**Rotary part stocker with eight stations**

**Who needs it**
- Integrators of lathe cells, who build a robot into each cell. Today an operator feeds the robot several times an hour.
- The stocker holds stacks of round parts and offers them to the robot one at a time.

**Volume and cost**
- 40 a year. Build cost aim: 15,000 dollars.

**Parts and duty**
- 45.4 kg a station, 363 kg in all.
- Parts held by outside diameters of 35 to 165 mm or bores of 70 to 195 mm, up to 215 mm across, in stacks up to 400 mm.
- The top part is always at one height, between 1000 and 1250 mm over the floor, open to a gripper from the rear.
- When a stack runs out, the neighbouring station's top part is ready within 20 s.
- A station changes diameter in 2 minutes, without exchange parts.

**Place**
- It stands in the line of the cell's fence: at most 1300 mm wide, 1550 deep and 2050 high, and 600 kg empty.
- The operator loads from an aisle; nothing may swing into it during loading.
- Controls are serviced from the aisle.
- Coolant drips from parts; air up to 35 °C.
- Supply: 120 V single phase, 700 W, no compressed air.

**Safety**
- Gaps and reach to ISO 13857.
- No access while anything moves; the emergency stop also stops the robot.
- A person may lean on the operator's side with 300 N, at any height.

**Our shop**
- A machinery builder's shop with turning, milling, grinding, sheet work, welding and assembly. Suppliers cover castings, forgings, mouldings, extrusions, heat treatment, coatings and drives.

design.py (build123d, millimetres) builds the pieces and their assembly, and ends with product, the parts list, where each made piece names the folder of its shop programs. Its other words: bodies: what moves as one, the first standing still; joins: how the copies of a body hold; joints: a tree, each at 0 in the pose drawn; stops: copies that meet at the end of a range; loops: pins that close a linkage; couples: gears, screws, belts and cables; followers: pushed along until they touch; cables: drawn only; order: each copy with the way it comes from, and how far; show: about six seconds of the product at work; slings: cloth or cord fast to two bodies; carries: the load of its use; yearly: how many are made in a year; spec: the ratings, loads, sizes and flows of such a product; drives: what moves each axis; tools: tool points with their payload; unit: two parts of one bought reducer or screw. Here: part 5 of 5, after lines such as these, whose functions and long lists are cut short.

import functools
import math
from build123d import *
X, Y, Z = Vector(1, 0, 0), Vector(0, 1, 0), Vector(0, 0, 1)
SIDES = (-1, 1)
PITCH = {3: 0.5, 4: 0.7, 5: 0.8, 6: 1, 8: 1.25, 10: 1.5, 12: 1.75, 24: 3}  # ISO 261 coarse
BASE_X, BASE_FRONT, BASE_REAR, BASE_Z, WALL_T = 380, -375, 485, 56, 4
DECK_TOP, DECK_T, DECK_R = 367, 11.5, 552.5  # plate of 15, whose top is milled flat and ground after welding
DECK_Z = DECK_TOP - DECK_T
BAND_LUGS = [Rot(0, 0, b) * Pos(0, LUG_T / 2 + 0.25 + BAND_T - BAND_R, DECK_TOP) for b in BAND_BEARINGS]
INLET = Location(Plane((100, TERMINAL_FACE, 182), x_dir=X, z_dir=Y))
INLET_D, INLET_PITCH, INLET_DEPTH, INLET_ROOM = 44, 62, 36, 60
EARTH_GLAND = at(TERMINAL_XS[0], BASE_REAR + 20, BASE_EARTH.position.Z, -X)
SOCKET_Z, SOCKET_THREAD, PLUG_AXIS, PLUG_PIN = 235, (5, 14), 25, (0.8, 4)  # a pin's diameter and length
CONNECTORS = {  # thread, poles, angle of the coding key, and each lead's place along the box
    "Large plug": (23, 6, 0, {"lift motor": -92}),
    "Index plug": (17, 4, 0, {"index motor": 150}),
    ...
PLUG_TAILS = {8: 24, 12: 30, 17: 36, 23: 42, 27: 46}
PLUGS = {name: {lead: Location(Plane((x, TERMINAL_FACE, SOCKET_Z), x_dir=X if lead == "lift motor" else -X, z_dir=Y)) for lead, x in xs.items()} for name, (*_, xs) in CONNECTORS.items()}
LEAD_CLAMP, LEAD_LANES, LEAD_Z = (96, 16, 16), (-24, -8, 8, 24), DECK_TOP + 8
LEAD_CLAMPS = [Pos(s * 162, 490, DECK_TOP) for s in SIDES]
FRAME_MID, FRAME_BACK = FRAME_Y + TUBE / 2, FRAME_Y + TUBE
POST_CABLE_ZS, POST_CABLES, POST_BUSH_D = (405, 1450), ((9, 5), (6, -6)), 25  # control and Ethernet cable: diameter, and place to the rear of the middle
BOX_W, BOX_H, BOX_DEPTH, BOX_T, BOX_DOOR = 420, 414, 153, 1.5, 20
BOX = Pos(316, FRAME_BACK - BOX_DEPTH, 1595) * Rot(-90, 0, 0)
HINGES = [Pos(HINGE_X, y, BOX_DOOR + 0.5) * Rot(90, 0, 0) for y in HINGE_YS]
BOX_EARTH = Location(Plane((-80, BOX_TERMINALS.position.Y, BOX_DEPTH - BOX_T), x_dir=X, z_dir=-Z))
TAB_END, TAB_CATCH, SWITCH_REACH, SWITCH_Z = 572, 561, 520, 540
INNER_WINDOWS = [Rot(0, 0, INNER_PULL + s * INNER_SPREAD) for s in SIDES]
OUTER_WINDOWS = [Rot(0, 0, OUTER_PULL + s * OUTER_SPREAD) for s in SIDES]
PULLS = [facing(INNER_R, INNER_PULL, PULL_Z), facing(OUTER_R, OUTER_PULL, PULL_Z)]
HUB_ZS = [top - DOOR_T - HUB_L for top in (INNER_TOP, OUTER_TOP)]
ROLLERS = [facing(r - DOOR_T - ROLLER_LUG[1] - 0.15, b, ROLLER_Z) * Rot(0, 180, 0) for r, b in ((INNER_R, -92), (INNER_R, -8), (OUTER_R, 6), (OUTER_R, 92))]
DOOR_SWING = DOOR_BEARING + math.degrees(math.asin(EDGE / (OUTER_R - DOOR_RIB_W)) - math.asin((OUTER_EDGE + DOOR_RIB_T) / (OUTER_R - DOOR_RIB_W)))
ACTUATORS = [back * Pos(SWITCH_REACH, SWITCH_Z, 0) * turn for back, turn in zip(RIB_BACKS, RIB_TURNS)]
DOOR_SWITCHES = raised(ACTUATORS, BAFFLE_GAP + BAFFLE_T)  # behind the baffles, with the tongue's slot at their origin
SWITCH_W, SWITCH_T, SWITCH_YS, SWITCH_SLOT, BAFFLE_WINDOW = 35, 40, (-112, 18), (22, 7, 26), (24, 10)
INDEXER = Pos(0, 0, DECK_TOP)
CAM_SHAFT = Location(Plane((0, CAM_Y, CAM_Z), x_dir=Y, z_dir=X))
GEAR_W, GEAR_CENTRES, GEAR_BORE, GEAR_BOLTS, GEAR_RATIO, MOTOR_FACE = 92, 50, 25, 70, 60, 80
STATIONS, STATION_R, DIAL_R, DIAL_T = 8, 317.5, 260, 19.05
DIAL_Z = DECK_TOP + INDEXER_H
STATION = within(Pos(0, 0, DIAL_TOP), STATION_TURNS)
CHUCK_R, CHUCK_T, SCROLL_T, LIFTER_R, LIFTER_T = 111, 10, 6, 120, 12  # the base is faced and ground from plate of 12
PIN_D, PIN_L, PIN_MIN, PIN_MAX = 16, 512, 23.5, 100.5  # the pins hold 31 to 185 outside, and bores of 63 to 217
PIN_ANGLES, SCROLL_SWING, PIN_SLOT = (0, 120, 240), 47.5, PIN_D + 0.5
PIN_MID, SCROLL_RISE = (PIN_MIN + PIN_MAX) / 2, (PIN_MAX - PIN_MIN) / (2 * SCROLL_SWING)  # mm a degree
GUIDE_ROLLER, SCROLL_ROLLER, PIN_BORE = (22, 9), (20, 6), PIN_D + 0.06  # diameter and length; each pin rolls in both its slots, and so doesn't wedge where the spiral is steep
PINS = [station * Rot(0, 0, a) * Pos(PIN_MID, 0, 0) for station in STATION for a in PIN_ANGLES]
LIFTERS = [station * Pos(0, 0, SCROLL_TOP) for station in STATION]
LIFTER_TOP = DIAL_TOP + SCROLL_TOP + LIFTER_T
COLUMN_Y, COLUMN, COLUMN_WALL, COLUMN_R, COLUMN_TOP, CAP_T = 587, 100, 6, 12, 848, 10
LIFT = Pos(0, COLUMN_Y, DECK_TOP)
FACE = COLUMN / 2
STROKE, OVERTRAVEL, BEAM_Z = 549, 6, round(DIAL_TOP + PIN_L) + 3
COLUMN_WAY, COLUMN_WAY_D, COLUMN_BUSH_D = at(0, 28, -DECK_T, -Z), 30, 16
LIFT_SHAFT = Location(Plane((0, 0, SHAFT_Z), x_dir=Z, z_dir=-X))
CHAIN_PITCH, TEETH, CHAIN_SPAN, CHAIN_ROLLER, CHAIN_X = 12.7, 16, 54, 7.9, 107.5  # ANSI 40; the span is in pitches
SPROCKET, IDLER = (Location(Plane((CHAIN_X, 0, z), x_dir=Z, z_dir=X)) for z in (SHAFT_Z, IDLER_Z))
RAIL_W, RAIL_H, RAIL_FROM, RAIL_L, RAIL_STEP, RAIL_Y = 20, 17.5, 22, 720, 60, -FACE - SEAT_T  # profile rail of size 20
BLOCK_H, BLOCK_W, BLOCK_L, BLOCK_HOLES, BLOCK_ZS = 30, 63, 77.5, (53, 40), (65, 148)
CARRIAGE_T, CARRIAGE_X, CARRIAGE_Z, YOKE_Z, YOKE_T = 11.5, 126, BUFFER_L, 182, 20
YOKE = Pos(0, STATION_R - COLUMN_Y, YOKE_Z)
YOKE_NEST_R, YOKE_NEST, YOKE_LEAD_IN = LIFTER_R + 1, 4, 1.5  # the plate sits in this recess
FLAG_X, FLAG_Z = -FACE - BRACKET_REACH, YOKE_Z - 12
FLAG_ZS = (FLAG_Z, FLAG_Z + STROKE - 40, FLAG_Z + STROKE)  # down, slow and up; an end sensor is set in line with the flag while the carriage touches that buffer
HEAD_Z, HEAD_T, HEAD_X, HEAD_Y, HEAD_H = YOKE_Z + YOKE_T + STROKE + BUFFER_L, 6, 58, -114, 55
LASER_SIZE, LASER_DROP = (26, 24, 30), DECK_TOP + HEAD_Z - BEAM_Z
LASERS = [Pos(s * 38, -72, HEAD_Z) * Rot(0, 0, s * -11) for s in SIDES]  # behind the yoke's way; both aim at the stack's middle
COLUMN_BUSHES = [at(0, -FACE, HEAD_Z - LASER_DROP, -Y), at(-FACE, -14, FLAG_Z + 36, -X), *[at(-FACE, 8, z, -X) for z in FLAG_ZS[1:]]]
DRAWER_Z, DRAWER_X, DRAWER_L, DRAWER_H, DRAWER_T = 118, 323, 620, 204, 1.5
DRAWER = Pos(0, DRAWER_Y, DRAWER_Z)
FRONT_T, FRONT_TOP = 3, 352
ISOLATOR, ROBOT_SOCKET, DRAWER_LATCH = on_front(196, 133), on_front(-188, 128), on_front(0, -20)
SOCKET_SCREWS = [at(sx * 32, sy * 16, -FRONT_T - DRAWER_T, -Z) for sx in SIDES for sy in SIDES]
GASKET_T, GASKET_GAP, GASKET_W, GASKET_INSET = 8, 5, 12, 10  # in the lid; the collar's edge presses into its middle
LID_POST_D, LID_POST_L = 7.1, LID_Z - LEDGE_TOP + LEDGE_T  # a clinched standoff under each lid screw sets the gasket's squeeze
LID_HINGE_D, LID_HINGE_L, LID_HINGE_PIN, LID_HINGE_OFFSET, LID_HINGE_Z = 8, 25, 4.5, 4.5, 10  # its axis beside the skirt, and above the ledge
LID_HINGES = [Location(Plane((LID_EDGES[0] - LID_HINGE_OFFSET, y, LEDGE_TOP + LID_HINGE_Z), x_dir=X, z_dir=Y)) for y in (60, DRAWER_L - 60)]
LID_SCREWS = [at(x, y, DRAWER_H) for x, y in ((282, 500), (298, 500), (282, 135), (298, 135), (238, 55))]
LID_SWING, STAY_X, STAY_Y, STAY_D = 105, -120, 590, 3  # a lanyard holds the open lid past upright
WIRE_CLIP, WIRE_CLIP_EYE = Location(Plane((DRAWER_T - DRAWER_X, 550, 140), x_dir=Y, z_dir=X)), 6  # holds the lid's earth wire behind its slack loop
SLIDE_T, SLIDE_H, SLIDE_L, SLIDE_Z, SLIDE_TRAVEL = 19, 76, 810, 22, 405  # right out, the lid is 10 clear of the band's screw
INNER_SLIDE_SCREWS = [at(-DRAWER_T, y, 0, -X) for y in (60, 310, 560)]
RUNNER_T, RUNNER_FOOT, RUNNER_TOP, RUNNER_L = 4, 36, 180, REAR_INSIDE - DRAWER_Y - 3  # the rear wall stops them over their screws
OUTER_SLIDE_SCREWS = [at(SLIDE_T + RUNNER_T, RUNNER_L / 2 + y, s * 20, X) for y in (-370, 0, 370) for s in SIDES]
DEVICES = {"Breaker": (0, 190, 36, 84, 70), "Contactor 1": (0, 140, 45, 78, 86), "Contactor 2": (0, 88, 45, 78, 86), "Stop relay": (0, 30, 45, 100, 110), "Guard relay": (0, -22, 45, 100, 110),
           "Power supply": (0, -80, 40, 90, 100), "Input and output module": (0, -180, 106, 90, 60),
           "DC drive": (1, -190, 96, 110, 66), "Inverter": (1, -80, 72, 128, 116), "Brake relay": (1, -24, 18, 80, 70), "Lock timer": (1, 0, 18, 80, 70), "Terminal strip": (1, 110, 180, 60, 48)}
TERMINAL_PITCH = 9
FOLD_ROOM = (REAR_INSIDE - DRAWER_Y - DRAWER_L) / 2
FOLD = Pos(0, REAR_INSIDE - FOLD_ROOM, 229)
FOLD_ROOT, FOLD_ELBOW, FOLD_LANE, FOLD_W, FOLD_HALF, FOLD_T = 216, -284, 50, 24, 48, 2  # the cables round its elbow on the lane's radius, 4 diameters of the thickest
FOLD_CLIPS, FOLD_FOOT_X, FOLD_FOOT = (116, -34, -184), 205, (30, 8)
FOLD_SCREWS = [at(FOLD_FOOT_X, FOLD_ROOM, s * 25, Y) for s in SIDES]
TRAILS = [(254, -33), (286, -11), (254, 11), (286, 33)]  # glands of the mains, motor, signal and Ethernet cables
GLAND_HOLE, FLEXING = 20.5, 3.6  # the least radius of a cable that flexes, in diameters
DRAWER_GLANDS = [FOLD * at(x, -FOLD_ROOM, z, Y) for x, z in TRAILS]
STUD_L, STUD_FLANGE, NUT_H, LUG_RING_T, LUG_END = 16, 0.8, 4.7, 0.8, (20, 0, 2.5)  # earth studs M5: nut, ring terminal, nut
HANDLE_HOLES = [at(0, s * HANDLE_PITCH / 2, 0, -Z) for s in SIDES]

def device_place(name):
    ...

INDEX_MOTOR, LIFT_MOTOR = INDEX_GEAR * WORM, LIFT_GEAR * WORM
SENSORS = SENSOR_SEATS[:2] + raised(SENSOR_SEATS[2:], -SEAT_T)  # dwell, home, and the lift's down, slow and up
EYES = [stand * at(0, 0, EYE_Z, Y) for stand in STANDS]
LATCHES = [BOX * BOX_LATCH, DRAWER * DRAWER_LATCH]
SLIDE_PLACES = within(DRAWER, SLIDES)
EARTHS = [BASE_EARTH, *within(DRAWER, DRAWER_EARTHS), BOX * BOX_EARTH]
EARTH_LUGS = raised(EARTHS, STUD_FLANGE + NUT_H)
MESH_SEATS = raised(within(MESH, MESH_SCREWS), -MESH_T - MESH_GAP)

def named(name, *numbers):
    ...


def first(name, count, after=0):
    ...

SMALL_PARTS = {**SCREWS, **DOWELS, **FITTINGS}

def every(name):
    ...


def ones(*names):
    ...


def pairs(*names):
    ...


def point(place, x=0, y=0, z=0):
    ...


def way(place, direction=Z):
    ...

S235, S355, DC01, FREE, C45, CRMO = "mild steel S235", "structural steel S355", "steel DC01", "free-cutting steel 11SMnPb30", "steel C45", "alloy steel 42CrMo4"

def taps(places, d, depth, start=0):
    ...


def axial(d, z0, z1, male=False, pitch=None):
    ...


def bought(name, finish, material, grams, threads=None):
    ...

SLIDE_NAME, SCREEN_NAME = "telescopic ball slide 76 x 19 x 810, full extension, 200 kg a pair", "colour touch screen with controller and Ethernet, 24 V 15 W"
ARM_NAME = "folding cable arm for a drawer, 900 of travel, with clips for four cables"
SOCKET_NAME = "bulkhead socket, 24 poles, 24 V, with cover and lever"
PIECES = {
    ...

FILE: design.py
    "Lid hinge pin": bought("weld-on hinge 8 x 50, half with the grooved pin", "blackened steel", S235, 19),
    "Lid hinge socket": bought("weld-on hinge 8 x 50, socket half", "blackened steel", S235, 10),
    "Lid gasket": bought(f"self-adhesive soft closed-cell NBR foam gasket {GASKET_W} x {GASKET_T}, 30 kPa at 25%, joined to a frame", "black rubber", "foam", 30),
    "Lid standoff": {"bought": f"STANDOFF M4x{LID_POST_L:g}"},
    "Lid screw": bought("sealing button head screw M4 x 8, with an O-ring under its head", "stainless steel", "stainless steel 304", 1.3, axial(4, 0, -8, True)),
    "Drawer handle": bought("bar handle 12 x 198, posts at 128", "stainless steel", "stainless steel 304", 210, taps(HANDLE_HOLES, 4, 12)),
    "Isolator knob": bought("lockable knob for a rotary isolator, 22 mm", "#d8381c plastic", "PA6 V0", 50, axial(22, 0, -18, True, 1)),
    "Isolator plate": bought("front plate for a rotary isolator", "#f0cf1e plastic", "PA6 V0", 30),
    "Isolator": bought("rotary isolator switch, two poles, 250 V 20 A", "dark grey plastic", "PA6 V0", 130, axial(22, 0, -17, pitch=1)),
    "Robot socket": bought(SOCKET_NAME, "#aeb3b8 paint", "aluminium", 240, taps(SOCKET_SCREWS, 4, 6.2, FRONT_T + DRAWER_T)),
    "Socket lever": bought(SOCKET_NAME, "black plastic", "PA6-GF30", 25),
    "Slide outer": bought(SLIDE_NAME, "zinc steel", "steel", 1800, taps(OUTER_SLIDE_SCREWS, 4, 4.4, RUNNER_T)),
    "Slide middle": bought(SLIDE_NAME, "zinc steel", "steel", 1500),
    "Slide inner": bought(SLIDE_NAME, "zinc steel", "steel", 1100, taps(INNER_SLIDE_SCREWS, 5, 4, DRAWER_T)),
    "Standoff": {"bought": "STANDOFF M5x10"},
    "DIN rail": bought("top-hat rail EN 60715, 35 x 7.5, 480 long", "zinc steel", "steel", 170),
    "Breaker": bought("circuit breaker, two poles, 120 V 15 A", "white plastic", "PA6 V0", 240),
    "Contactor": bought("contactor 12 A, coil 24 V, with two mirror contacts", "dark grey plastic", "PA6 V0", 340),
    "Power supply": bought("power supply 120 V to 24 V 2.5 A 60 W", "#3c4a8c plastic", "PC V0", 330),
    "Safety relay": bought("safety relay, two channels, four safety contacts, monitored reset, 24 V", "#f0cf1e plastic", "PA6 V0", 200),
    "Input and output module": bought("Ethernet input and output module, 16 in, 16 out, 24 V", "light grey plastic", "PC V0", 300),
    "DC drive": bought("DC motor drive 120 V in, 90 V 5 A out, current limit set to 6 A, with enable input and dynamic braking", "black plastic", "PC V0", 450),
    "Inverter": bought("inverter 120 V in, 230 V three-phase 370 W 2.5 A out, with limit switch inputs and brake output", "dark grey plastic", "PC V0", 1000),
    "Brake relay": bought("relay, coil 24 V, contact 120 V 6 A", "#e08a1e plastic", "PA6 V0", 60),
    "Lock timer": bought("safety timer relay, 24 V, on delay fixed at 2 s, contact 24 V 3 A", "#f0cf1e plastic", "PA6 V0", 120),
    "Terminal strip": bought("double-deck terminal strip, 48 poles, 300 V 20 A, with earth terminals", "grey plastic", "PA6 V0", 450),
    "Gland": bought("cable gland M20 with strain relief", "black plastic", "PA6", 12, axial(20, 0, -9, True, 1.5)),
    "Gland nut": bought("lock nut M20 x 1.5", "black plastic", "PA6", 2, axial(20, 0, 5, pitch=1.5)),
    **{f"{end} link": bought(ARM_NAME, "zinc steel", "steel", 650) for end in ("Rear", "Front")},
    **{f"{end} bracket": bought(ARM_NAME, "zinc steel", "steel", 220, taps(FOLD_SCREWS, 5, FOLD_FOOT[1])) for end in ("Wall", "Drawer")},
}

EIGHT, HANDS = range(1, STATIONS + 1), ("Left", "Right")
DOOR_STEEL = [[*ones(f"{hand} door skin", f"{hand} door roof", f"{hand} trailing rib", f"{hand} leading rib"), f"Door hub-{k + 1}", *first("Roller lug", 2, 2 * k)] for k, hand in enumerate(HANDS)]
DEVICE_COPIES = [*ones("Breaker"), *pairs("Contactor", "Safety relay"), *ones(*list(DEVICES)[5:])]
LID_POSTS = first("Lid standoff", len(LID_SCREWS))
BODIES = {
    "base": ones("Deck"),
    "dial": [*ones("Indexer output", "Dial", "Dial dowel"), "Flag screw-2", *[copy for name in ("Magazine base", "Clamp spider", "Clamp screw") for copy in first(name, STATIONS)],
             *every("Dial screw"), *every("Magazine screw"), *every("Notch screw"), *every("Magazine dowel"), *every("Spider dowel")],
    "cam shaft": ones("Indexer cam", "Index worm wheel", "Switching cam", "Cam set screw"),
    "index rotor": ones("Index rotor"),
    "carriage": [*ones("Carriage", "Yoke", "Chain anchor", "Chain link", "Flag screw"), *pairs("Yoke gusset", "Guide block", "Anchor screw"),
                 *every("Link screw"), *every("Carriage screw")],
    "lift shaft": ones("Lift shaft", "Sprocket key", "Gearbox key", "Sprocket", "Flange bearing ring", "Lift worm wheel", "Bearing set screw", "Sprocket set screw"),
    "lift rotor": ones("Lift rotor"),
    "idler": ones("Idler sprocket"),
    **{f"scroll {k}": named("Scroll plate", k) for k in EIGHT},
    **{f"pin {k}": [f"{name}-{k}" for name in ("Pin", "Pin carrier", "Pin screw")] for k in range(1, len(PINS) + 1)},
    **{f"{slot.lower()} roller {k}": named(f"{slot} roller", k) for slot in ("Guide", "Scroll") for k in range(1, len(PINS) + 1)},
    **{f"plate {k}": [f"Lifter plate-{k}", f"Scale-{k}", *first("Scale screw", 2, 2 * k - 2)] for k in EIGHT},
    **{f"{hand.lower()} door": [*DOOR_STEEL[k], *pairs(f"{hand} pane", f"{hand} glazing strip"), *first("Roller stud", 2, 2 * k), *first("Tongue screw", 2, 2 * k),
                                *[f"{name}-{k + 1}" for name in ("Pivot bush", "Door pull", "Door catch", "Catch nut", "Door tongue")]] for k, hand in enumerate(HANDS)},
    **{f"roller {k}": named("Roller", k) for k in range(1, 5)},
    "left slide": ["Slide middle-1"],
    "right slide": ["Slide middle-2"],
    "drawer": [*ones("Drawer box", "Drawer front", "Lid ledge", "Lid collar", "Isolator knob", "Isolator plate", "Isolator", "Robot socket", "Socket lever", "Drawer latch", "Control panel", "Drawer bracket"),
               *pairs("Drawer handle", "Slide inner", "DIN rail", "Lid hinge pin", "Lid hinge clip"), *first("Standoff", 4), *LID_POSTS, *first("Wall plug", 4), *first("Gland", 4, 4), *first("Gland nut", 4, 4),
               *DEVICE_COPIES, "Latch nut-2", *first("Cable arm screw", 2, 2),
               *first("Earth stud", 2, 1), *first("Ring terminal", 2, 1), *named("Earth nut", 2, 3, 7, 8), *ones("Stay stud", "Stay nut", "Lid stay", "Wire clip"),
               *[copy for name in ("Handle screw", "Socket screw", "Inner slide screw", "Panel screw", "DIN rail screw", "DIN rail nut") for copy in every(name)]],
    "lid": ["Drawer lid-1", "Lid gasket-1", *pairs("Lid hinge socket"), "Earth stud-4", "Ring terminal-4", *named("Earth nut", 4, 9), "Stay stud-2", "Stay nut-2"],
    **{f"lid screw {k}": [copy] for k, copy in enumerate(every("Lid screw"), 1)},
    "rear link": ones("Rear link"),
    "front link": ones("Front link"),
    "drawer latch": ["Drawer latch knob-1", "Latch cam-2", "Latch washer-2", "Latch screw-2"],
    "box door": [*ones("Operator door", "Touch screen", "Screen glass", "Screen gasket", "Stop button", "Stop legend", "Reset button", "Reset lens", "Reset legend", "Box latch", "Latch nut"),
                 *ones("Stop contact block", "Reset contact block"), *pairs("Hinge socket"), *every("Screen screw")],
    "box latch": ones("Box latch spindle", "Latch cam", "Latch washer", "Latch screw"),
}


def joined(how, to, *others):
    return [[other, to, how] for other in others]


JOINS = [
    # MIG fillet welds; TIG on the doors and on sheet under 2 mm
    *joined("weld", "Deck-1", *pairs("Base side", "Deck rib", "Deck gusset", "Outrigger"), "Base rear-1"),
    *[join for k in (1, 2) for join in joined("weld", f"Base side-{k}", *ones("Base rear", "Front foot bar", "Rear foot bar"), f"Outrigger-{k}", *pairs("Deck rib"))],
    *joined("weld", "Base rear-1", "Rear foot bar-1", *pairs("Deck gusset")),
    *[join for k, hand in enumerate(HANDS, 1) for join in joined("weld", f"{hand} post-1", *ones("Top rail", "Lower rail"), f"Post foot-{k}")],
    *[join for k, hand in enumerate(HANDS, 1) for join in joined("weld", f"Guard roof-{k}", *ones("Vee guard", f"{hand} side guard"))],
    *[join for skin, roof, *rest in DOOR_STEEL for join in joined("weld", skin, roof, *rest[:2], *rest[3:]) + joined("weld", roof, *rest[:3])],
    *joined("weld", "Column-1", *ones("Rail seat", "Column foot", "Column cap", "Drive pad", "Bearing pad")),
    *joined("weld", "Inner roof-1", *ones("Vee guard", "Pivot arm", "Left side guard", "Right side guard")),
    *joined("weld", "Carriage-1", "Yoke-1", *pairs("Yoke gusset")), *joined("weld", "Yoke-1", *pairs("Yoke gusset")),
    *joined("weld", "Operator box-1", "Latch lip-1", *pairs("Hinge pin")), *joined("weld", "Operator door-1", *pairs("Hinge socket")),
    ["Mesh-1", "Mesh frame-1", "weld"], ["Pivot arm-1", "Vee guard-1", "weld"], ["Lid ledge-1", "Drawer box-1", "weld"],
    *joined("weld", "Lid ledge-1", "Lid collar-1", *pairs("Lid hinge pin")), *joined("weld", "Drawer lid-1", *pairs("Lid hinge socket")),
    *[[f"Earth stud-{k}", on, "weld"] for k, on in enumerate(ones("Base rear", "Drawer box", "Drawer front", "Drawer lid", "Operator box"), 1)],  # stud welds
    ["Stay stud-1", "Drawer box-1", "weld"], ["Stay stud-2", "Drawer lid-1", "weld"],
    *[join for k, hand in enumerate(HANDS) for join in joined("crimp", f"{hand} post-1", *first("Baffle rivet nut", 4, 4 * k), *first("Guard rivet nut", 4, 4 * k))],
    *joined("crimp", "Top rail-1", *first("Mesh rivet nut", 3), *named("Guard rivet nut", 12, 14)),
    *joined("crimp", "Lower rail-1", *first("Mesh rivet nut", 3, 3), *named("Guard rivet nut", 9, 10, 11, 13, 15)),
    *[[copy, f"Slide runner-{k // 2 + 1}", "press"] for k, copy in enumerate(every("Runner nut"))], *joined("press", "Control panel-1", *every("DIN rail nut")),
    *joined("press", "Deck-1", *ones("Indexer dowel", "Column dowel"), *pairs("Diamond pin"), "Deck bush-1"),
    *joined("press", "Right post-1", "Post bush-1", "Box bush-1"), *joined("press", "Operator box-1", "Box bush-1"), *joined("press", "Column-1", *first("Column bush", len(COLUMN_BUSHES))),
    *joined("press", "Indexer output-1", "Dial dowel-1"), *joined("press", "Dial-1", *every("Magazine dowel")),
    *[[f"Spider dowel-{k}", f"Magazine base-{k}", "press"] for k in EIGHT],
    *[[f"Pivot bush-{k}", f"Door hub-{k}", "press"] for k in (1, 2)],
    ["Lid gasket-1", "Drawer lid-1", "glue"], ["Wire clip-1", "Drawer box-1", "glue"], *joined("press", "Drawer box-1", *first("Standoff", 4)), *joined("press", "Lid ledge-1", *LID_POSTS),
    *[[f"Door pull-{k}", f"{hand} door skin-1", "snap"] for k, hand in enumerate(HANDS, 1)], ["Blanking plug-1", "Operator box-1", "snap"],
    *joined("snap", "Drawer box-1", *first("Wall plug", 4)), *[[f"{hinge} clip-{k}", f"{hinge} pin-{k}", "snap"] for hinge in ("Hinge", "Lid hinge") for k in (1, 2)],
    *[[copy, f"DIN rail-{rail + 1}", "snap"] for copy, (rail, *_) in zip(DEVICE_COPIES, DEVICES.values())],
    *[[f"Levelling screw-{k}", f"Floor cup-{k}", "rests"] for k in range(1, 5)],
]


def joint(name, kind, on, place, axis=Z, moves=None, **more):
    return {"name": name, "type": kind, "on": on, "moves": moves or name, "at": point(place), "axis": way(place, axis), **more}


BOX_DOOR_SWING = 183
DRAWER_OUT = {"drawer latch": 90, "left slide": SLIDE_TRAVEL, "right slide": SLIDE_TRAVEL, "drawer": SLIDE_TRAVEL}
UNSCREWED = 360 * 12
JOINTS = [
    joint("dial", "hinge", "base", Pos(0, 0, DIAL_Z)),
    joint("cam shaft", "hinge", "base", INDEXER * CAM_SHAFT),
    joint("index rotor", "hinge", "base", INDEX_MOTOR),
    joint("lift", "slide", "base", LIFT * Pos(0, -FACE - RAIL_H, sum(BLOCK_ZS) / 2), moves="carriage", range=[0, STROKE]),
    joint("lift shaft", "hinge", "base", LIFT * LIFT_SHAFT),
    joint("lift rotor", "hinge", "base", LIFT_MOTOR),
    joint("idler", "hinge", "base", LIFT * IDLER, -Z),
    *[joint(f"plate {k}", "slide", "dial", place, range=[0, PIN_L], comes_out=True) for k, place in enumerate(LIFTERS, 1)],
    *[joint(f"scroll {k}", "hinge", "dial", place * Pos(0, 0, CHUCK_T), range=[-SCROLL_SWING, SCROLL_SWING], holds_by=[f"Clamp screw-{k}", f"Scroll plate-{k}"]) for k, place in enumerate(STATION, 1)],
    *[joint(f"pin {k}", "slide", "dial", place * Pos(0, 0, CHUCK_T / 2), X, range=[PIN_MIN - PIN_MID, PIN_MAX - PIN_MID]) for k, place in enumerate(PINS, 1)],
    *[joint(f"{slot} roller {k}", "hinge", f"pin {k}", place * Pos(0, 0, z)) for slot, z in (("guide", 0), ("scroll", GUIDE_ROLLER[1])) for k, place in enumerate(PINS, 1)],
    joint("left door", "hinge", "base", Pos(0, 0, HUB_ZS[0]), range=[0, DOOR_SWING], holds_by=["Door catch-1", "Left post-1"]),
    joint("right door", "hinge", "base", Pos(0, 0, HUB_ZS[1]), range=[-DOOR_SWING, 0], holds_by=["Door catch-2", "Right post-1"]),
    *[joint(f"roller {k + 1}", "hinge", f"{HANDS[k // 2].lower()} door", place) for k, place in enumerate(ROLLERS)],
    joint("drawer latch", "hinge", "drawer", LATCHES[1], range=[0, 90], holds_by=ones("Drawer latch", "Drawer latch knob")),
    joint("left slide", "slide", "base", SLIDE_PLACES[0], -Y, range=[0, SLIDE_TRAVEL], after={"drawer latch": 90, "drawer": 0}),
    joint("right slide", "slide", "base", SLIDE_PLACES[1], -Y, range=[0, SLIDE_TRAVEL], after={"drawer latch": 90, "left slide": SLIDE_TRAVEL, "drawer": 0}),
    joint("drawer", "slide", "left slide", DRAWER * Pos(0, SLIDE_L / 2, SLIDE_Z), -Y, range=[0, SLIDE_TRAVEL], after={"drawer latch": 90, "left slide": SLIDE_TRAVEL, "right slide": SLIDE_TRAVEL}),
    joint("rear link", "hinge", "base", FOLD * Pos(FOLD_ROOT, FOLD_LANE)),
    joint("front link", "hinge", "rear link", FOLD * Pos(FOLD_ELBOW, 0)),
    *[joint(f"lid screw {k}", "screw", "drawer", DRAWER * place, pitch=PITCH[4], range=[0, UNSCREWED], comes_out=True, after=DRAWER_OUT) for k, place in enumerate(LID_SCREWS, 1)],
    joint("lid", "hinge", "drawer", DRAWER * LID_HINGES[0], -Z, range=[0, LID_SWING], after={**DRAWER_OUT, **{f"lid screw {k + 1}": UNSCREWED for k in range(len(LID_SCREWS))}}, holds_by="hand"),
    joint("box latch", "hinge", "box door", LATCHES[0], range=[0, 90], holds_by=ones("Box latch", "Box latch spindle")),
    joint("box door", "hinge", "base", BOX * HINGES[0], -Z, range=[0, BOX_DOOR_SWING], after={"box latch": 90}, holds_by="hand"),
]


def cable(d, corners, finish="black rubber", body="base", bend=3.1):
    """A cable along straight runs, its corners rounded by bend diameters. A corner is (x, y, z), or (x, y, z, body) where the cable goes over to another body."""
    corners = [tuple(corner) for corner in corners]
    spots, bodies = [Vector(corner[:3]) for corner in corners], []
    for corner in corners:
        bodies.append(body := corner[3] if len(corner) > 3 else body)
    ways = [(b - a).normalized() for a, b in zip(spots, spots[1:])]
    through = [(bodies[0], spots[0], ways[0])]
    for k in range(1, len(spots) - 1):
        lead = bend * d * math.tan(math.radians(ways[k - 1].get_angle(ways[k])) / 2)
        through += [(bodies[k], spots[k] - ways[k - 1] * lead, ways[k - 1]), (bodies[k], spots[k] + ways[k] * lead, ways[k])]
    through.append((bodies[-1], spots[-1], ways[-1]))
    return {"d": d, "finish": finish, "through": [[on, list(spot), list(heading)] for on, spot, heading in through]}


def to_plug(lead, z):
    """From that height, straight into the tail of a lead's plug."""
    name = next(name for name in PLUGS if lead in PLUGS[name])
    x, y, tail = point(PLUGS[name][lead], 0, PLUG_TAILS[CONNECTORS[name][0]], PLUG_AXIS)
    return [(x, y, z), (x, y, tail)]


def over_the_deck(lead, side, lane, y):
    """Along the deck from y, through a lane of a clamp, and over the rear edge."""
    x, clamp_y, _ = point(LEAD_CLAMPS[side > 0], side * LEAD_LANES[lane])
    return [(x, y, LEAD_Z), (x, clamp_y + 22, LEAD_Z), *to_plug(lead, LEAD_Z)]


def down_the_column(lead, dx, dy, z):
    y = COLUMN_Y + COLUMN_WAY.position.Y + dy
    return [(dx, y, DECK_TOP + z), (dx, y, DECK_Z - 12), *to_plug(lead, DECK_Z - 70)]


def down_the_post(k, x):
    """From the operator box's terminals, down the right post and out on the deck."""
    (d, dy), (low, high) = POST_CABLES[k], POST_CABLE_ZS
    inside = [point(BOX, x, y, BOX_DEPTH - 14) for y in (115, BOX.position.Z - high + 14 * k)]
    return inside + [(x, FRAME_MID + dy, z) for x, z in ((470, high), (572, high), (572, low), (470, low))]


def on_lift(*corners):
    return [point(LIFT, *corner) for corner in corners]


def in_drawer(*corners):
    return [point(DRAWER, *corner) for corner in corners]


def in_box(*corners):
    return [(*point(BOX, *corner[:3]), *corner[3:]) for corner in corners]


def terminal(name, k, side, height):
    """From a terminal of a device on the rail, straight up to that height in the drawer."""
    _, _, width, length, top = DEVICES[name]
    x, y, z = point(device_place(name), (k - (width // TERMINAL_PITCH - 1) / 2) * TERMINAL_PITCH, side * (length / 2 - 8), top - 16)
    return [(x, y, z), (x, y, DRAWER_Z + height)]


def wire(start, end, height, d=4, finish="blue plastic"):
    return cable(d, terminal(*start, height) + terminal(*end, height)[::-1], finish, "drawer")


def trailing(k, d, finish, name, *end):
    """From the terminal box along both links of the cable arm, round its elbow, to a terminal in the drawer."""
    (x, z), elbow = TRAILS[k], FOLD_ELBOW + FOLD_LANE
    last, gland = terminal(name, *end, FOLD.position.Z + z - DRAWER_Z), point(DRAWER_GLANDS[k])
    rear = cable(d, [point(FOLD, x, FOLD_ROOM + WALL_T + 25, z), point(FOLD, x, FOLD_LANE, z), (*point(FOLD, elbow, FOLD_LANE, z), "rear link")], finish, bend=FLEXING)
    front = cable(d, [point(FOLD, elbow, -FOLD_LANE, z), (*point(FOLD, x, -FOLD_LANE, z), "drawer"), gland], finish, "front link", FLEXING)
    inside = cable(d, [gland, (x, *last[1][1:]), *last[::-1]], finish, "drawer")
    return {**rear, "through": rear["through"] + front["through"][:-1] + inside["through"][1:]}


def to_door(d, x, y, lane, z, end, finish="blue plastic"):
    """From the operator box's terminals to the back of a device on the door, by a loop up and down the hinge side that lets the door swing."""
    corners = (x, y, BOX_DEPTH - BOX_T - 22), (x, y, z), (lane, y, z), (lane, -150, z), (lane, -150, 70), (lane, end[1], 70, "box door"), (*end[:2], 70), end
    return cable(d, in_box(*corners), finish)


def from_socket(x, y, end, height):
    return cable(5, [point(SOCKET_BACK, x, y), point(SOCKET_BACK, x, y, -40), *terminal(*end, height)[::-1]], "grey rubber", "drawer")


def earth_wire(k, *corners):
    """From the ring terminal on an earth stud."""
    end, out = Vector(point(EARTH_LUGS[k], *LUG_END)), Vector(way(EARTH_LUGS[k], X))
    return cable(3.5, [end, end + out * 22, *corners], "#8fbf26 plastic", ("base", "drawer", "drawer", "lid", "base")[k])


ISOLATOR_BACK = DRAWER * ISOLATOR * Pos(0, 0, -FRONT_T - DRAWER_T - 64)
SOCKET_BACK = DRAWER * ROBOT_SOCKET * Pos(0, 0, -24)
# Electrics; wires of 1.5 to 2.5 mm2 carry the motors' peak currents, those of 0.34 mm2 the sensors. Every lead on the machine ends on the terminal box, in a plug that is coded for its duty.
# 120 V, 15 A: inlet in the terminal box, black trailing cable (3 cores), isolator, breaker; from there to the 24 V supply, and through both contactors to the drives and the brake relay.
#   Its earth core ends on the terminal box's bar and on the strip's earth terminals; from these, base, drawer box, front and lid each have a wire to a stud, and the motors and the operator box's stud a core.
#   The breaker guards the wiring; each drive limits its motor's current and trips on overload. The operator box has 24 V only.
# 90 V DC, 3 A: DC drive, orange trailing cable (9 cores), terminal box, index motor. The drive's limit of 6 A gives the dial 300 N m at mid-step, and more near a station.
#   It is no overload clutch, and this model has none: a step starts only with the lift down and the robot's "clear" signal on, and is cut off if it takes over 2 s.
# 230 V three-phase, 1 A (3.7 A peak): inverter, orange trailing cable, terminal box, lift motor; the inverter works the brake relay, which feeds the brake by two more cores.
# 24 V, 2.5 A: power supply to both safety relays, the lock timer and the input and output module, and by the grey trailing cable (30 cores) to the touch screen, the sensors and the door locks.
# Ethernet, green: the controller in the touch screen, coupler on the box terminals, right post, terminal box, trailing cable, input and output module.
# Inputs of the module: dwell, home, lift down, slow and up, two lasers and two station sensors by the grey cable; the state of each safety relay; the robot's signals from the socket.
#   Its outputs run both drives and answer the robot. The controller finds the first station by the home sensor, and counts the dwells from there.
# Wired past the controller: lift down enables the DC drive; dwell enables the inverter; down, slow and up go to the inverter's limit and creep inputs.
# Stop relay, two channels: two contacts of the stop button, in series with the cell's stop, which comes in by the socket. The button's other two contacts go out by the socket and stop the robot.
# Guard relay, two channels: both door switches, closed only while the doors are shut and locked. Two of its contacts go out by the socket to the robot's fence input.
# Door locks, 0.4 A: asked for a door on the screen, the controller ends the step, stops in the dwell and drops the contactors. Its unlock output then passes the second mirror contact of each
#   and starts the lock timer, which feeds both solenoids 2 s later; the dial coasts for 0.6 s at most. Without power the doors stay locked.
# Each contactor's coil is fed from an output of the module through both relays: if either drops, the drives lose power and the brake closes. The relays arm again only when the reset button is pressed
#   and let go, through the mirror contacts of both contactors; the controller clears its run outputs when a relay drops.
STRIP, MODULE = "Terminal strip", "Input and output module"
ORANGE, GREY_SHEATH, GREEN, YELLOW, MAINS = "orange rubber", "grey rubber", "green rubber", "yellow rubber", "black rubber"
CABLES = [
    cable(10, [point(INLET, z=-INLET_DEPTH), point(INLET, z=-INLET_ROOM)]),
    trailing(0, 10, MAINS, STRIP, 18, 1), trailing(1, 10, ORANGE, STRIP, 15, 1), trailing(2, 12, GREY_SHEATH, STRIP, 11, 1), trailing(3, 6, GREEN, MODULE, 10, 1),
    cable(8, [point(INDEX_MOTOR, 0, 65, 246), point(INDEX_MOTOR, 0, 65, 310), *over_the_deck("index motor", 1, 0, 370)], ORANGE),
    cable(11, [point(LIFT_MOTOR, 134, 0, 150), point(LIFT_MOTOR, 170, 0, 150), (-92, 800, 150), *to_plug("lift motor", 150)], ORANGE),
    cable(POST_CABLES[0][0], down_the_post(0, 70) + over_the_deck("operator box", 1, 2, 400), GREY_SHEATH),
    cable(POST_CABLES[1][0], down_the_post(1, 50) + over_the_deck("Ethernet", 1, 1, 388), GREEN),
    *[cable(6, [point(switch, 0, SWITCH_YS[0] - 10, SWITCH_T / 2), point(switch, 0, LEAD_Z - SWITCH_Z, SWITCH_T / 2), *over_the_deck(f"{hand.lower()} door", s, 3, 410)], YELLOW)
      for s, hand, switch in zip(SIDES, HANDS, DOOR_SWITCHES)],
    *[cable(4, [point(eye, z=33), *to_plug(f"{hand.lower()} station", eye.position.Z)]) for hand, eye in zip(HANDS, EYES)],
    cable(4, [point(SENSORS[0], z=28), point(SENSORS[0], z=55), *over_the_deck("dwell", -1, 1, 170)]),
    cable(4, [point(SENSORS[1], z=28), point(SENSORS[1], z=70), *over_the_deck("home", -1, 0, 200)]),
    cable(4, [point(SENSORS[2], z=28), *on_lift((FLAG_X, -14, FLAG_ZS[0]), (FLAG_X, -14, FLAG_ZS[0] + 36), (-24, -14, FLAG_ZS[0] + 36)), *down_the_column("lift down", -8, -3, 170)]),
    *[cable(4, [point(SENSORS[k], z=28), *on_lift((FLAG_X, 8, FLAG_ZS[k - 2]), (-24, 8, FLAG_ZS[k - 2])), *down_the_column(lead, dx, dy, FLAG_ZS[k - 2] - 36)])
      for k, lead, dx, dy in ((3, "lift slow", -6, 6), (4, "lift up", 0, 0))],
    *[cable(3, [point(LIFT * laser, -s * LASER_SIZE[0] / 2, 0, -LASER_DROP), *on_lift((s * 3, -65, HEAD_Z - LASER_DROP), (s * 3, -10, HEAD_Z - LASER_DROP)),
                *down_the_column(f"{hand.lower()} laser", 6 + s, -s * 4, 700)]) for s, hand, laser in zip(SIDES, HANDS, LASERS)],
    to_door(6, 5, 92, -165, 110, (-32, 9, 50), GREEN), to_door(4, 25, 92, -150, 98, (-10, 3, 50)), to_door(6, 45, 108, -177, 110, (43, 139, 48)), to_door(4, 65, 108, -189, 98, (128, 167, 48)),
    earth_wire(0, point(EARTH_GLAND, z=35), point(EARTH_GLAND, z=18)), earth_wire(4, point(BOX * BOX_EARTH, 75, 0, 8)),
    earth_wire(1, *in_drawer((132, 86, 100)), *terminal(STRIP, 17, -1, 100)[::-1]), earth_wire(2, *in_drawer((110, 40, 128)), *terminal(STRIP, 16, -1, 128)[::-1]),
    earth_wire(3, *in_drawer((-150, 570, 185)), (*point(DRAWER * WIRE_CLIP, 24, 0, WIRE_CLIP_EYE), "drawer"), point(DRAWER * WIRE_CLIP, -24, 0, WIRE_CLIP_EYE),
               *in_drawer((101, 530, 100)), *terminal(STRIP, 8, 1, 100)[::-1]),
    cable(6, [*terminal(STRIP, 19, -1, 150), *in_drawer((208, 110, 150)), point(ISOLATOR_BACK, 12, 17)], body="drawer"),
    cable(6, [point(ISOLATOR_BACK, -10.5, -18), point(ISOLATOR_BACK, -10.5, -18, -100), terminal("Breaker", 1, -1, 0)[0]], body="drawer"),
    # Mains
    wire(("Breaker", 0, 1), ("Contactor 1", 1, 1), 108, 6, MAINS), wire(("Breaker", 3, 1), ("Power supply", 3, 1), 136, 5, MAINS), wire(("Contactor 1", 4, -1), ("Contactor 2", 4, -1), 142, 6, MAINS),
    wire(("Contactor 2", 0, 1), ("Inverter", 7, -1), 168, 6, MAINS), wire(("Contactor 2", 2, 1), ("DC drive", 8, -1), 104, 6, MAINS), wire(("Contactor 2", 1, 1), ("Brake relay", 1, -1), 96, 4, MAINS),
    # Motors and brake
    wire(("DC drive", 7, 1), (STRIP, 5, 1), 144, 6, ORANGE), wire(("Inverter", 5, 1), (STRIP, 3, 1), 132, 6, ORANGE), wire(("Brake relay", 1, 1), (STRIP, 1, 1), 80, 4, ORANGE),
    # 24 V
    wire(("Power supply", 3, -1), ("Guard relay", 1, -1), 122), wire(("Power supply", 1, -1), ("Stop relay", 1, -1), 148), wire(("Power supply", 0, -1), (MODULE, 9, -1), 108),
    wire(("Power supply", 0, 1), (STRIP, 2, -1), 110),
    # Stop button with reset, door switches, the chain through both relays, coils, mirror contacts, and the relays' state
    wire((STRIP, 8, -1), ("Stop relay", 2, 1), 126, 6, YELLOW), wire((STRIP, 6, -1), ("Guard relay", 2, 1), 132, 6, YELLOW), wire(("Stop relay", 0, 1), ("Guard relay", 1, 1), 130, 4, YELLOW),
    wire(("Guard relay", 4, 1), ("Contactor 1", 0, -1), 126, 4, YELLOW), wire(("Guard relay", 3, -1), ("Contactor 2", 0, -1), 136, 4, YELLOW),
    wire(("Contactor 1", 0, 1), ("Stop relay", 1, 1), 128, 4, YELLOW), wire(("Contactor 2", 4, 1), ("Stop relay", 3, 1), 120, 4, YELLOW), wire(("Stop relay", 0, -1), (MODULE, 8, 1), 132),
    wire(("Guard relay", 2, -1), (MODULE, 7, 1), 136),
    # The contactors' run output; the unlock output through their second mirror contacts and the timer to the door locks
    wire((MODULE, 10, -1), ("Stop relay", 4, -1), 154), wire((MODULE, 9, 1), ("Contactor 1", 2, 1), 150), wire(("Contactor 1", 2, -1), ("Contactor 2", 2, -1), 114, 4, YELLOW),
    wire(("Contactor 2", 3, 1), ("Lock timer", 0, -1), 146, 4, YELLOW), wire(("Power supply", 1, 1), ("Lock timer", 1, -1), 116), wire(("Lock timer", 1, 1), (STRIP, 7, 1), 96, 4, YELLOW),
    # Sensors, run signals, brake output and interlocks
    wire((MODULE, 6, 1), (STRIP, 0, -1), 80, 6, GREY_SHEATH), wire((MODULE, 1, 1), ("DC drive", 2, -1), 84), wire((MODULE, 4, 1), ("Inverter", 1, -1), 128),
    wire(("Inverter", 6, -1), ("Brake relay", 0, -1), 156), wire((STRIP, 4, -1), ("DC drive", 5, -1), 160), wire((STRIP, 3, -1), ("Inverter", 3, -1), 132),
    # The robot's socket: signals, guard contacts out, the cell's stop in, and the stop button out
    from_socket(-12, -7, (MODULE, 2, -1), 80), from_socket(12, -7, ("Guard relay", 0, -1), 124), from_socket(12, 7, ("Stop relay", 3, -1), 122), from_socket(-12, 7, (STRIP, 11, -1), 112),
]


def put(names, direction=None, travel=60, **more):
    names = [names] if isinstance(names, str) else names
    return {"put": names, **({"from": list(direction), "travel": travel} if direction is not None else {}), **more}


def drive_in(name, *numbers, lead=0, then=()):
    """Screws, dowels, nuts or washers, each along its own axis: one step for each direction. then: their further way out of a closed place."""
    *sizes, places = SMALL_PARTS[name]
    steps = {}
    for k in numbers or range(1, len(places) + 1):
        steps.setdefault(tuple(round(v, 5) for v in way(places[k - 1])), []).append(f"{name}-{k}")
    lead = lead or sizes[-1] + 2
    return [put(names, path=[[lead * v for v in direction], *then]) if then else put(names, direction, lead) for direction, names in steps.items()]


def group(name, steps, direction=None, travel=60, **more):
    return [{"group": name, "steps": steps}, put(f"@{name}", direction, travel, **more)]


def sensor_steps(k, sensors, kind, nut):
    axis = Vector(way(sensors[k - 1]))
    return [put(f"{kind}-{k}", axis), put(f"{nut}-{2 * k - 1}", -axis, 25), put(f"{nut}-{2 * k}", axis, 35)]


def bracket_steps(k):
    return [put(f"Sensor bracket-{k}", -X), *drive_in("Bracket screw", 2 * k - 1, 2 * k), *sensor_steps(k, SENSORS, "Proximity sensor", "Sensor nut")]


def gearmotor_copies(prefix):
    return [*ones(*(f"{prefix} {name}" for name in ("gearbox", "worm wheel", "motor", "stator", "rotor"))), *pairs(*(f"{prefix} {name}" for name in ("wheel bearing", "wheel seal", "motor bearing")))]


def earth_steps(k, **way_in):
    return [put(copy, **(way_in or {"direction": way(EARTHS[k - 1]), "travel": STUD_L})) for copy in (f"Earth nut-{k}", f"Ring terminal-{k}", f"Earth nut-{k + len(EARTHS)}")]


def latch_steps(k, unit):
    return [put(unit, -Y), put(f"Latch nut-{k}", Y, 40), put(f"Latch cam-{k}", Y, 10), put(f"Latch washer-{k}", Y, 10), *drive_in("Latch screw", k)]


def magazine_steps(k):
    pins = range(3 * k - 2, 3 * k + 1)
    return group(f"magazine {k}", [put(f"Magazine base-{k}"), *drive_in("Spider dowel", k), put(named("Pin carrier", *pins), -Z, 25), put(named("Guide roller", *pins), Z, 12),
                                   put(f"Scroll plate-{k}", Z, 20), put(named("Scroll roller", *pins), Z, 10), put(named("Pin", *pins), Z, 20),
                                   *drive_in("Pin screw", *pins), put(f"Clamp spider-{k}", -Z, 20), put(f"Clamp screw-{k}", Z, 40)], Z, 30)

def door_steps(k):
    hand, (skin, roof, trailing_rib, leading_rib, hub, *lugs) = HANDS[k], DOOR_STEEL[k]
    rollers, rear = (2 * k + 1, 2 * k + 2), Vector(way(ACTUATORS[k]))
    steps = [put(roof), put(hub, -Z), put(skin, -Z), put(trailing_rib, -Z), put(leading_rib, -Z), put(lugs, -Z, 120), put(f"Pivot bush-{k + 1}", -Z, 30)]
    steps += [put([f"Roller stud-{n}", f"Roller-{n}"], way(ROLLERS[n - 1]), 15) for n in rollers]
    for n, window in enumerate((INNER_WINDOWS, OUTER_WINDOWS)[k], 1):
        # The strip is worked onto the opening's edge, and its lip is drawn over the pane with a cord
        steps += [put(f"{hand} glazing strip-{n}", in_place="wound"), put(f"{hand} pane-{n}", way(window, -Y), 40)]
    steps += [put(f"Door pull-{k + 1}", way(PULLS[k]), 25), put(f"Door catch-{k + 1}", rear, 15), put(f"Catch nut-{k + 1}", -rear, 12), put(f"Door tongue-{k + 1}", rear, 20), *drive_in("Tongue screw", *rollers)]
    return group(f"{hand.lower()} door", steps, path=[[0, 0, 130], [0, -700, 0]], turn={"at": [0, 0, HUB_ZS[k]], "axis": [0, 0, -SIDES[k]], "angle": 5})  # hung ajar, then shut


HATCH = [0, 0, DRAWER_H + 20]  # up through the open drawer
ORDER = [
    # The base lies on its deck until the drawer is in and the feet are on, so that the screws in the foot bars go in from above.
    put("Deck-1"), put(pairs("Base side"), -Z), put("Base rear-1", -Z, 300), put(pairs("Deck rib", "Deck gusset", "Outrigger"), -Z, 320), put(ones("Front foot bar", "Rear foot bar"), -Z),
    put("Earth stud-1", Y, 20), *earth_steps(1), put("Deck bush-1", -Z, 15), put(first("Gland", 4), -Y, 15), put(first("Gland nut", 4), Y, 15),
    *group("drawer", [
        put("Drawer box-1"), put(["Earth stud-2", "Stay stud-1"], Z, 210), put("Stay nut-1", Z, 210),
        *group("ledge", [put("Lid ledge-1"), put("Lid collar-1", Z, 20), put(pairs("Lid hinge pin"), Z, 20), put(LID_POSTS, -Z, 25)], Z), put(first("Standoff", 4), -Z, 15), put(first("Wall plug", 4), -X, 10),
        *[put(named("Slide outer", k) + named("Slide middle", k) + named("Slide inner", k), X * s) for k, s in enumerate(SIDES, 1)], *drive_in("Inner slide screw", lead=120, then=[[0, 28, 0], HATCH]),
        *[step for k, s in enumerate(SIDES, 1) for step in group(f"runner {k}", [put(f"Slide runner-{k}"), *drive_in("Runner nut", 2 * k - 1, 2 * k)], X * s)], *drive_in("Outer slide screw"),
        *group("front", [put("Drawer front-1"), put("Earth stud-3", Y, 20)], -Y), *earth_steps(2, path=[HATCH]), *earth_steps(3, path=[[0, 100, 0], HATCH]),
        put(pairs("Drawer handle"), -Y), *drive_in("Handle screw", 1, 2, lead=120, then=[[60, 0, 0], HATCH]), *drive_in("Handle screw", 3, 4, lead=120, then=[[-60, 0, 0], HATCH]),
        put(ones("Robot socket", "Socket lever"), -Y), *drive_in("Socket screw", lead=120, then=[HATCH]),
        put("Isolator plate-1", -Y), put("Isolator knob-1", -Y), put("Isolator-1", path=[[0, 110, 0], HATCH]), *latch_steps(2, ones("Drawer latch", "Drawer latch knob")),
        put(first("Gland", 4, 4), Y, 15), put(first("Gland nut", 4, 4), path=[[0, -60, 0], [-60, 0, 0], HATCH]),
        put(ones("Drawer bracket", "Front link", "Rear link", "Wall bracket"), Y), *drive_in("Cable arm screw", 3, 4, lead=120, then=[HATCH]),
        *group("panel", [put("Control panel-1"), *drive_in("DIN rail nut")], Z, 210), *drive_in("Panel screw"), put(pairs("DIN rail"), Z, 210), *drive_in("DIN rail screw"), put(DEVICE_COPIES, Z, 210),
        put("Wire clip-1", path=[[40, 0, 0], HATCH]),
        *group("lid", [put("Drawer lid-1"), put(pairs("Lid hinge socket"), -X, 10), put(["Earth stud-4", "Stay stud-2"], -Z, 25), put("Lid gasket-1", -Z, 25), put("Stay nut-2", -Z, 25), *earth_steps(4)],
               path=[[0, LID_HINGE_L + 5, 0], [0, 0, 60]], turn={"at": point(DRAWER * LID_HINGES[0]), "axis": [0, -1, 0], "angle": 90}), put(pairs("Lid hinge clip"), -X, 10),
        put("Lid stay-1", in_place="tied"),  # its eyes go under the nuts while the lid stands open
        *drive_in("Lid screw")], -Y, 1050),
    *drive_in("Runner screw"), *drive_in("Cable arm screw", 1, 2), put("Latch keeper-1", path=[[60, 0, 0], [0, 110, 0], [0, 0, -100]]), *drive_in("Keeper screw"),
    put(first("Levelling screw", 4), Z, 100), put(first("Levelling nut", 4), -Z, 45), put(first("Floor cup", 4), -Z, 30),
    put(first("Band lug", len(BAND_LUGS)), Z), *drive_in("Lug screw"), put("Rim band-1", Z, 120), *drive_in("Band screw"), put(pairs("Lead clamp"), Z), *drive_in("Lead clamp screw"),
    put("Cover gasket-1", Z, 10), put("Deck cover-1", Z, 10), *drive_in("Cover screw"), *drive_in("Indexer dowel"), *drive_in("Column dowel"), put(pairs("Diamond pin"), Z, 15), put("Buffer-1", Z, 15),
    put([*ones("Indexer housing", "Indexer output", "Indexer cam", "Output bearing", "Output seal"), *pairs("Cam bearing", "Cam seal")], Z), *drive_in("Indexer screw"), *drive_in("Dial dowel"),
    put(gearmotor_copies("Index"), X, 110), *drive_in("Gearmotor screw", 1, 2, 3, 4, lead=110, then=[[0, 0, 300]]),
    *bracket_steps(1), *bracket_steps(2), put("Switching cam-1", -X, 20), *drive_in("Cam set screw"),
    put(pairs("Sensor stand"), Z), *drive_in("Stand screw"), *[step for k in (1, 2) for step in sensor_steps(k, EYES, "Station sensor", "Station sensor nut")],
    *group("lift", [
        put("Column-1"), put("Rail seat-1", -Y), put("Drive pad-1", -X), put("Bearing pad-1", X), put("Column foot-1", -Z), put("Column cap-1", Z), put("Guide rail-1", -Y), *drive_in("Rail screw"),
        put(pairs("Guide block"), Z, 850), put("Column bush-1", -Y, 10), put(first("Column bush", 3, 1), -X, 10), *[step for k in (3, 4, 5) for step in bracket_steps(k)],
        # The gearbox's spigot centres the shaft, and the flange bearing is screwed fast where the shaft puts it.
        put(ones("Flange bearing", "Flange bearing ring"), X), put("Lift shaft-1", X, 300), put(ones("Sprocket key", "Gearbox key"), Z, 10),
        put([*gearmotor_copies("Lift"), "Lift brake-1"], -X, 110), *drive_in("Gearmotor screw", 5, 6, 7, 8), *drive_in("Bearing screw"), *drive_in("Bearing set screw"),
        put("Sprocket-1", X, 40), *drive_in("Sprocket set screw"), put("Tensioner-1", X), *drive_in("Jack screw"),
        put("Idler sleeve-1", X), put(ones("Idler sprocket", "Idler ring"), X), *drive_in("Idler washer"), *drive_in("Idler screw"),
        put("Chain-1", in_place="wound"),  # laid round the sprockets, closed by the attachment link, tensioned by the jack screw, and then locked
        put("Chain link-1", in_place="opened"), *drive_in("Tensioner washer"), *drive_in("Tensioner screw"),
        *group("carriage", [put("Carriage-1"), put("Yoke-1", Z), put(pairs("Yoke gusset"), -Z), put("Chain anchor-1", Y), *drive_in("Anchor screw"), *drive_in("Flag screw", 1)], -Y, 80),
        *drive_in("Carriage screw"), *drive_in("Link screw", lead=100), put("Chain cover-1", Z, 850), *drive_in("Chain guard screw", 4, 5, 6),
        *group("head", [put("Head bracket-1"), put(pairs("Laser"), -Z), *drive_in("Laser screw"), put("Buffer-2", -Z, 15)], -Y), *drive_in("Head screw"),
        put("Chain guard-1", X, 150), *drive_in("Chain guard screw", 1, 2, 3)], Z, 300),
    *drive_in("Column screw"), put("Terminal box-1", Y, 200), *drive_in("Terminal box screw"), put("Mains inlet-1", Y), *drive_in("Inlet screw"),
    put([copy for name, sockets in PLUGS.items() for copy in first(name, len(sockets))], Y, 15),
    *group("dial", [put("Dial-1"), *drive_in("Flag screw", 2), *drive_in("Magazine dowel"), *[step for k in EIGHT for step in magazine_steps(k)],
                    *drive_in("Magazine screw"), *drive_in("Notch screw")], Z, 700), *drive_in("Dial screw"),
    *[step for k in EIGHT for step in group(f"plate {k}", [put(f"Lifter plate-{k}"), put(f"Scale-{k}", Z), *drive_in("Scale screw", 2 * k - 1, 2 * k)], Z, 700)],
    *group("frame", [put("Lower rail-1"), put("Left post-1", -X), put("Right post-1", X), put("Top rail-1", Z), put(pairs("Post foot"), -Z), put("Post bush-1", -X, 10),
                     *drive_in("Baffle rivet nut"), *drive_in("Mesh rivet nut"), *drive_in("Guard rivet nut"),
                     put("Left baffle-1", X), put("Right baffle-1", -X), *drive_in("Baffle washer"), *drive_in("Baffle screw"),
                     *[put(f"Door switch-{k}", way(switch), 100) for k, switch in enumerate(DOOR_SWITCHES, 1)], *drive_in("Switch screw")], Z, 900), *drive_in("Post screw"),
    *group("rear guard", [put("Vee guard-1"), put("Pivot arm-1", -Z), put("Inner roof-1", -Y, 400), put(pairs("Guard roof"), Z), put(ones("Left side guard", "Right side guard"), -Z)],
           path=[[0, 0, 84], [0, 900, 0]]),
    *[step for name in ("Guard washer", "Guard screw") for step in drive_in(name, *range(1, 12)) + drive_in(name, *range(12, 16), lead=150, then=[[0, -1000, 0]])],
    put("Pivot shim-1", Z, 10), put("Pivot pin-1", Z), put("Arm washer-1", -Z, 10), *drive_in("Pivot screw", then=[[0, -100, 0], [0, 0, 300]]),
    *door_steps(0), *door_steps(1), put("Pivot washer-1", Z, 10), *drive_in("Pivot cap screw"),
    *group("mesh", [put("Mesh frame-1"), put("Mesh-1", Y)], -Y), put(first("Mesh shim", len(MESH_SEATS)), -Y, 40), *drive_in("Mesh screw"),
    put(pairs("Box strap"), Y), *drive_in("Strap screw"),
    *group("operator box", [put("Operator box-1"), put(pairs("Hinge pin"), -X), put("Latch lip-1", -Y), put("Earth stud-5", -Y, 160), *earth_steps(5, direction=-Y, travel=160),
                            put("Blanking plug-1", -X, 12), put("Box terminals-1", -Y, 160), *drive_in("Box terminal screw")], -Y, 160),
    *drive_in("Box screw"), put("Box bush-1", -X, 20),
    *group("operator door", [put("Operator door-1"), put(pairs("Hinge socket"), -X), put(ones("Touch screen", "Screen glass", "Screen gasket"), -Y), *drive_in("Screen screw"), put(ones("Stop legend", "Reset legend"), -Y),
                             put("Stop button-1", -Y), put(ones("Reset button", "Reset lens"), -Y), put(ones("Stop contact block", "Reset contact block"), Y), *latch_steps(1, ones("Box latch", "Box latch spindle"))], path=[[0, 0, 24], [0, -120, 0]]),
    put(pairs("Hinge clip"), -X, 10),
]

STATION_KG = 45.4
product = {
    "name": "WorkStocker WS8100, rotary part stocker for a tending robot",
    "yearly": 40,
    "pieces": PIECES,
    "bodies": BODIES,
    "joins": JOINS,
    "joints": JOINTS,
    "stops": [
        {"joint": "lift", "at": 0, "between": ["Carriage-1", "Buffer-1"]}, {"joint": "lift", "at": STROKE, "between": ["Yoke-1", "Buffer-2"]},
        {"joint": "left door", "at": 0, "between": ["Door catch-1", "Left post-1"]}, {"joint": "left door", "at": DOOR_SWING, "between": ["Left trailing rib-1", "Right leading rib-1"]},
        {"joint": "right door", "at": 0, "between": ["Door catch-2", "Right post-1"]}, {"joint": "right door", "at": -DOOR_SWING, "between": ["Right leading rib-1", "Left trailing rib-1"]},
        *[{"joint": f"{hand.lower()} slide", "at": SLIDE_TRAVEL, "between": [f"Slide middle-{k}", f"Slide outer-{k}"]} for k, hand in enumerate(HANDS, 1)],
        {"joint": "drawer", "at": SLIDE_TRAVEL, "between": ["Slide inner-1", "Slide middle-1"]},
    ],
    "slings": [["Lid stay-1", "drawer", "lid"]],
    "loops": [{"between": ["front link", "drawer"], "at": point(FOLD, FOLD_ROOT, -FOLD_LANE), "axis": [0, 0, 1]}],
    "couples": [
        {"follows": "cam shaft", "drive": "dial", "ratio": STATIONS, "between": ["Indexer cam-1", "Indexer output-1"], "unit": True},  # one turn a step; its mean ratio
        {"follows": "index rotor", "drive": "cam shaft", "ratio": GEAR_RATIO, "between": ["Index rotor-1", "Index worm wheel-1"], "unit": True},
        {"follows": "lift shaft", "drive": "lift", "ratio": 360 / (TEETH * CHAIN_PITCH), "between": ["Sprocket-1", "Chain link-1"], "belt": "Chain-1"},
        {"follows": "idler", "drive": "lift shaft", "between": ["Sprocket-1", "Idler sprocket-1"], "belt": "Chain-1"},
        {"follows": "lift rotor", "drive": "lift shaft", "ratio": GEAR_RATIO, "between": ["Lift rotor-1", "Lift worm wheel-1"], "unit": True},
        *[{"follows": f"pin {k + 1}", "drive": f"scroll {k // 3 + 1}", "ratio": -SCROLL_RISE, "between": [f"Scroll roller-{k + 1}", f"Scroll plate-{k // 3 + 1}"]} for k in range(len(PINS))],
    ],
    # A plate lies on its scroll until the yoke meets it; by hand it lifts off over the pins.
    "followers": [{"joint": f"plate {k}", "between": [f"Lifter plate-{k}", "Yoke-1"], "toward": -1} for k in EIGHT],
    # Dial: 1.36 N m x 60 x 0.6 at the cam, x 6 / 1.76 x 0.9 at the fastest point of a step, and twice that there at the drive's limit of 6 A. Lift: 1.0 N m x 60 x 0.55 on a radius of 32.5.
    # The dial's speed is the mean of a step, which takes 1.54 s and 270 degrees of the cam; it has no brake, for the cam's dwell locks it.
    "drives": [{"joint": "dial", "by": ["Index stator-1", "Index rotor-1"], "rated": 150, "peak": 300, "speed": 29, "brake": False},
               {"joint": "lift", "by": ["Lift stator-1", "Lift rotor-1"], "rated": 1000, "peak": 1800, "speed": 96, "brake": True}],
    "tools": [{"on": "Yoke-1", "at": point(LIFT * YOKE, z=YOKE_T - YOKE_NEST), "payload_kg": STATION_KG}, {"on": "Dial-1", "at": [0, 0, LIFTER_TOP], "payload_kg": 363}],
    "carries": [{"on": first("Lifter plate", STATIONS), "newtons": 3560}],
    "cables": CABLES,
    "order": ORDER,
    "show": [
        {"move": {"right door": -95}, "seconds": 0.7}, {"move": {"scroll 3": -40, "scroll 4": -40, "scroll 5": -40}, "seconds": 0.6}, {"move": {"right door": 0}, "seconds": 0.6},
        {"move": {"dial": 45}, "seconds": 1}, {"move": {"lift": STROKE - OVERTRAVEL}, "seconds": 1.4}, {"move": {"lift": 0}, "seconds": 0.9}, {"move": {"dial": 180}, "seconds": 1.5},
        {"move": {"left door": 95, "drawer latch": 90}, "seconds": 0.6}, {"move": DRAWER_OUT, "seconds": 0.7},
    ],
    "spec": {"size": [1143, 1346, 1905], "grams": 450000, "volts": 120, "watts": 700,
             "loads": [{"on": "Yoke-1", "newtons": 445, "way": [0, 0, -1], "at": point(LIFT * YOKE, z=YOKE_T - YOKE_NEST)}]},
}
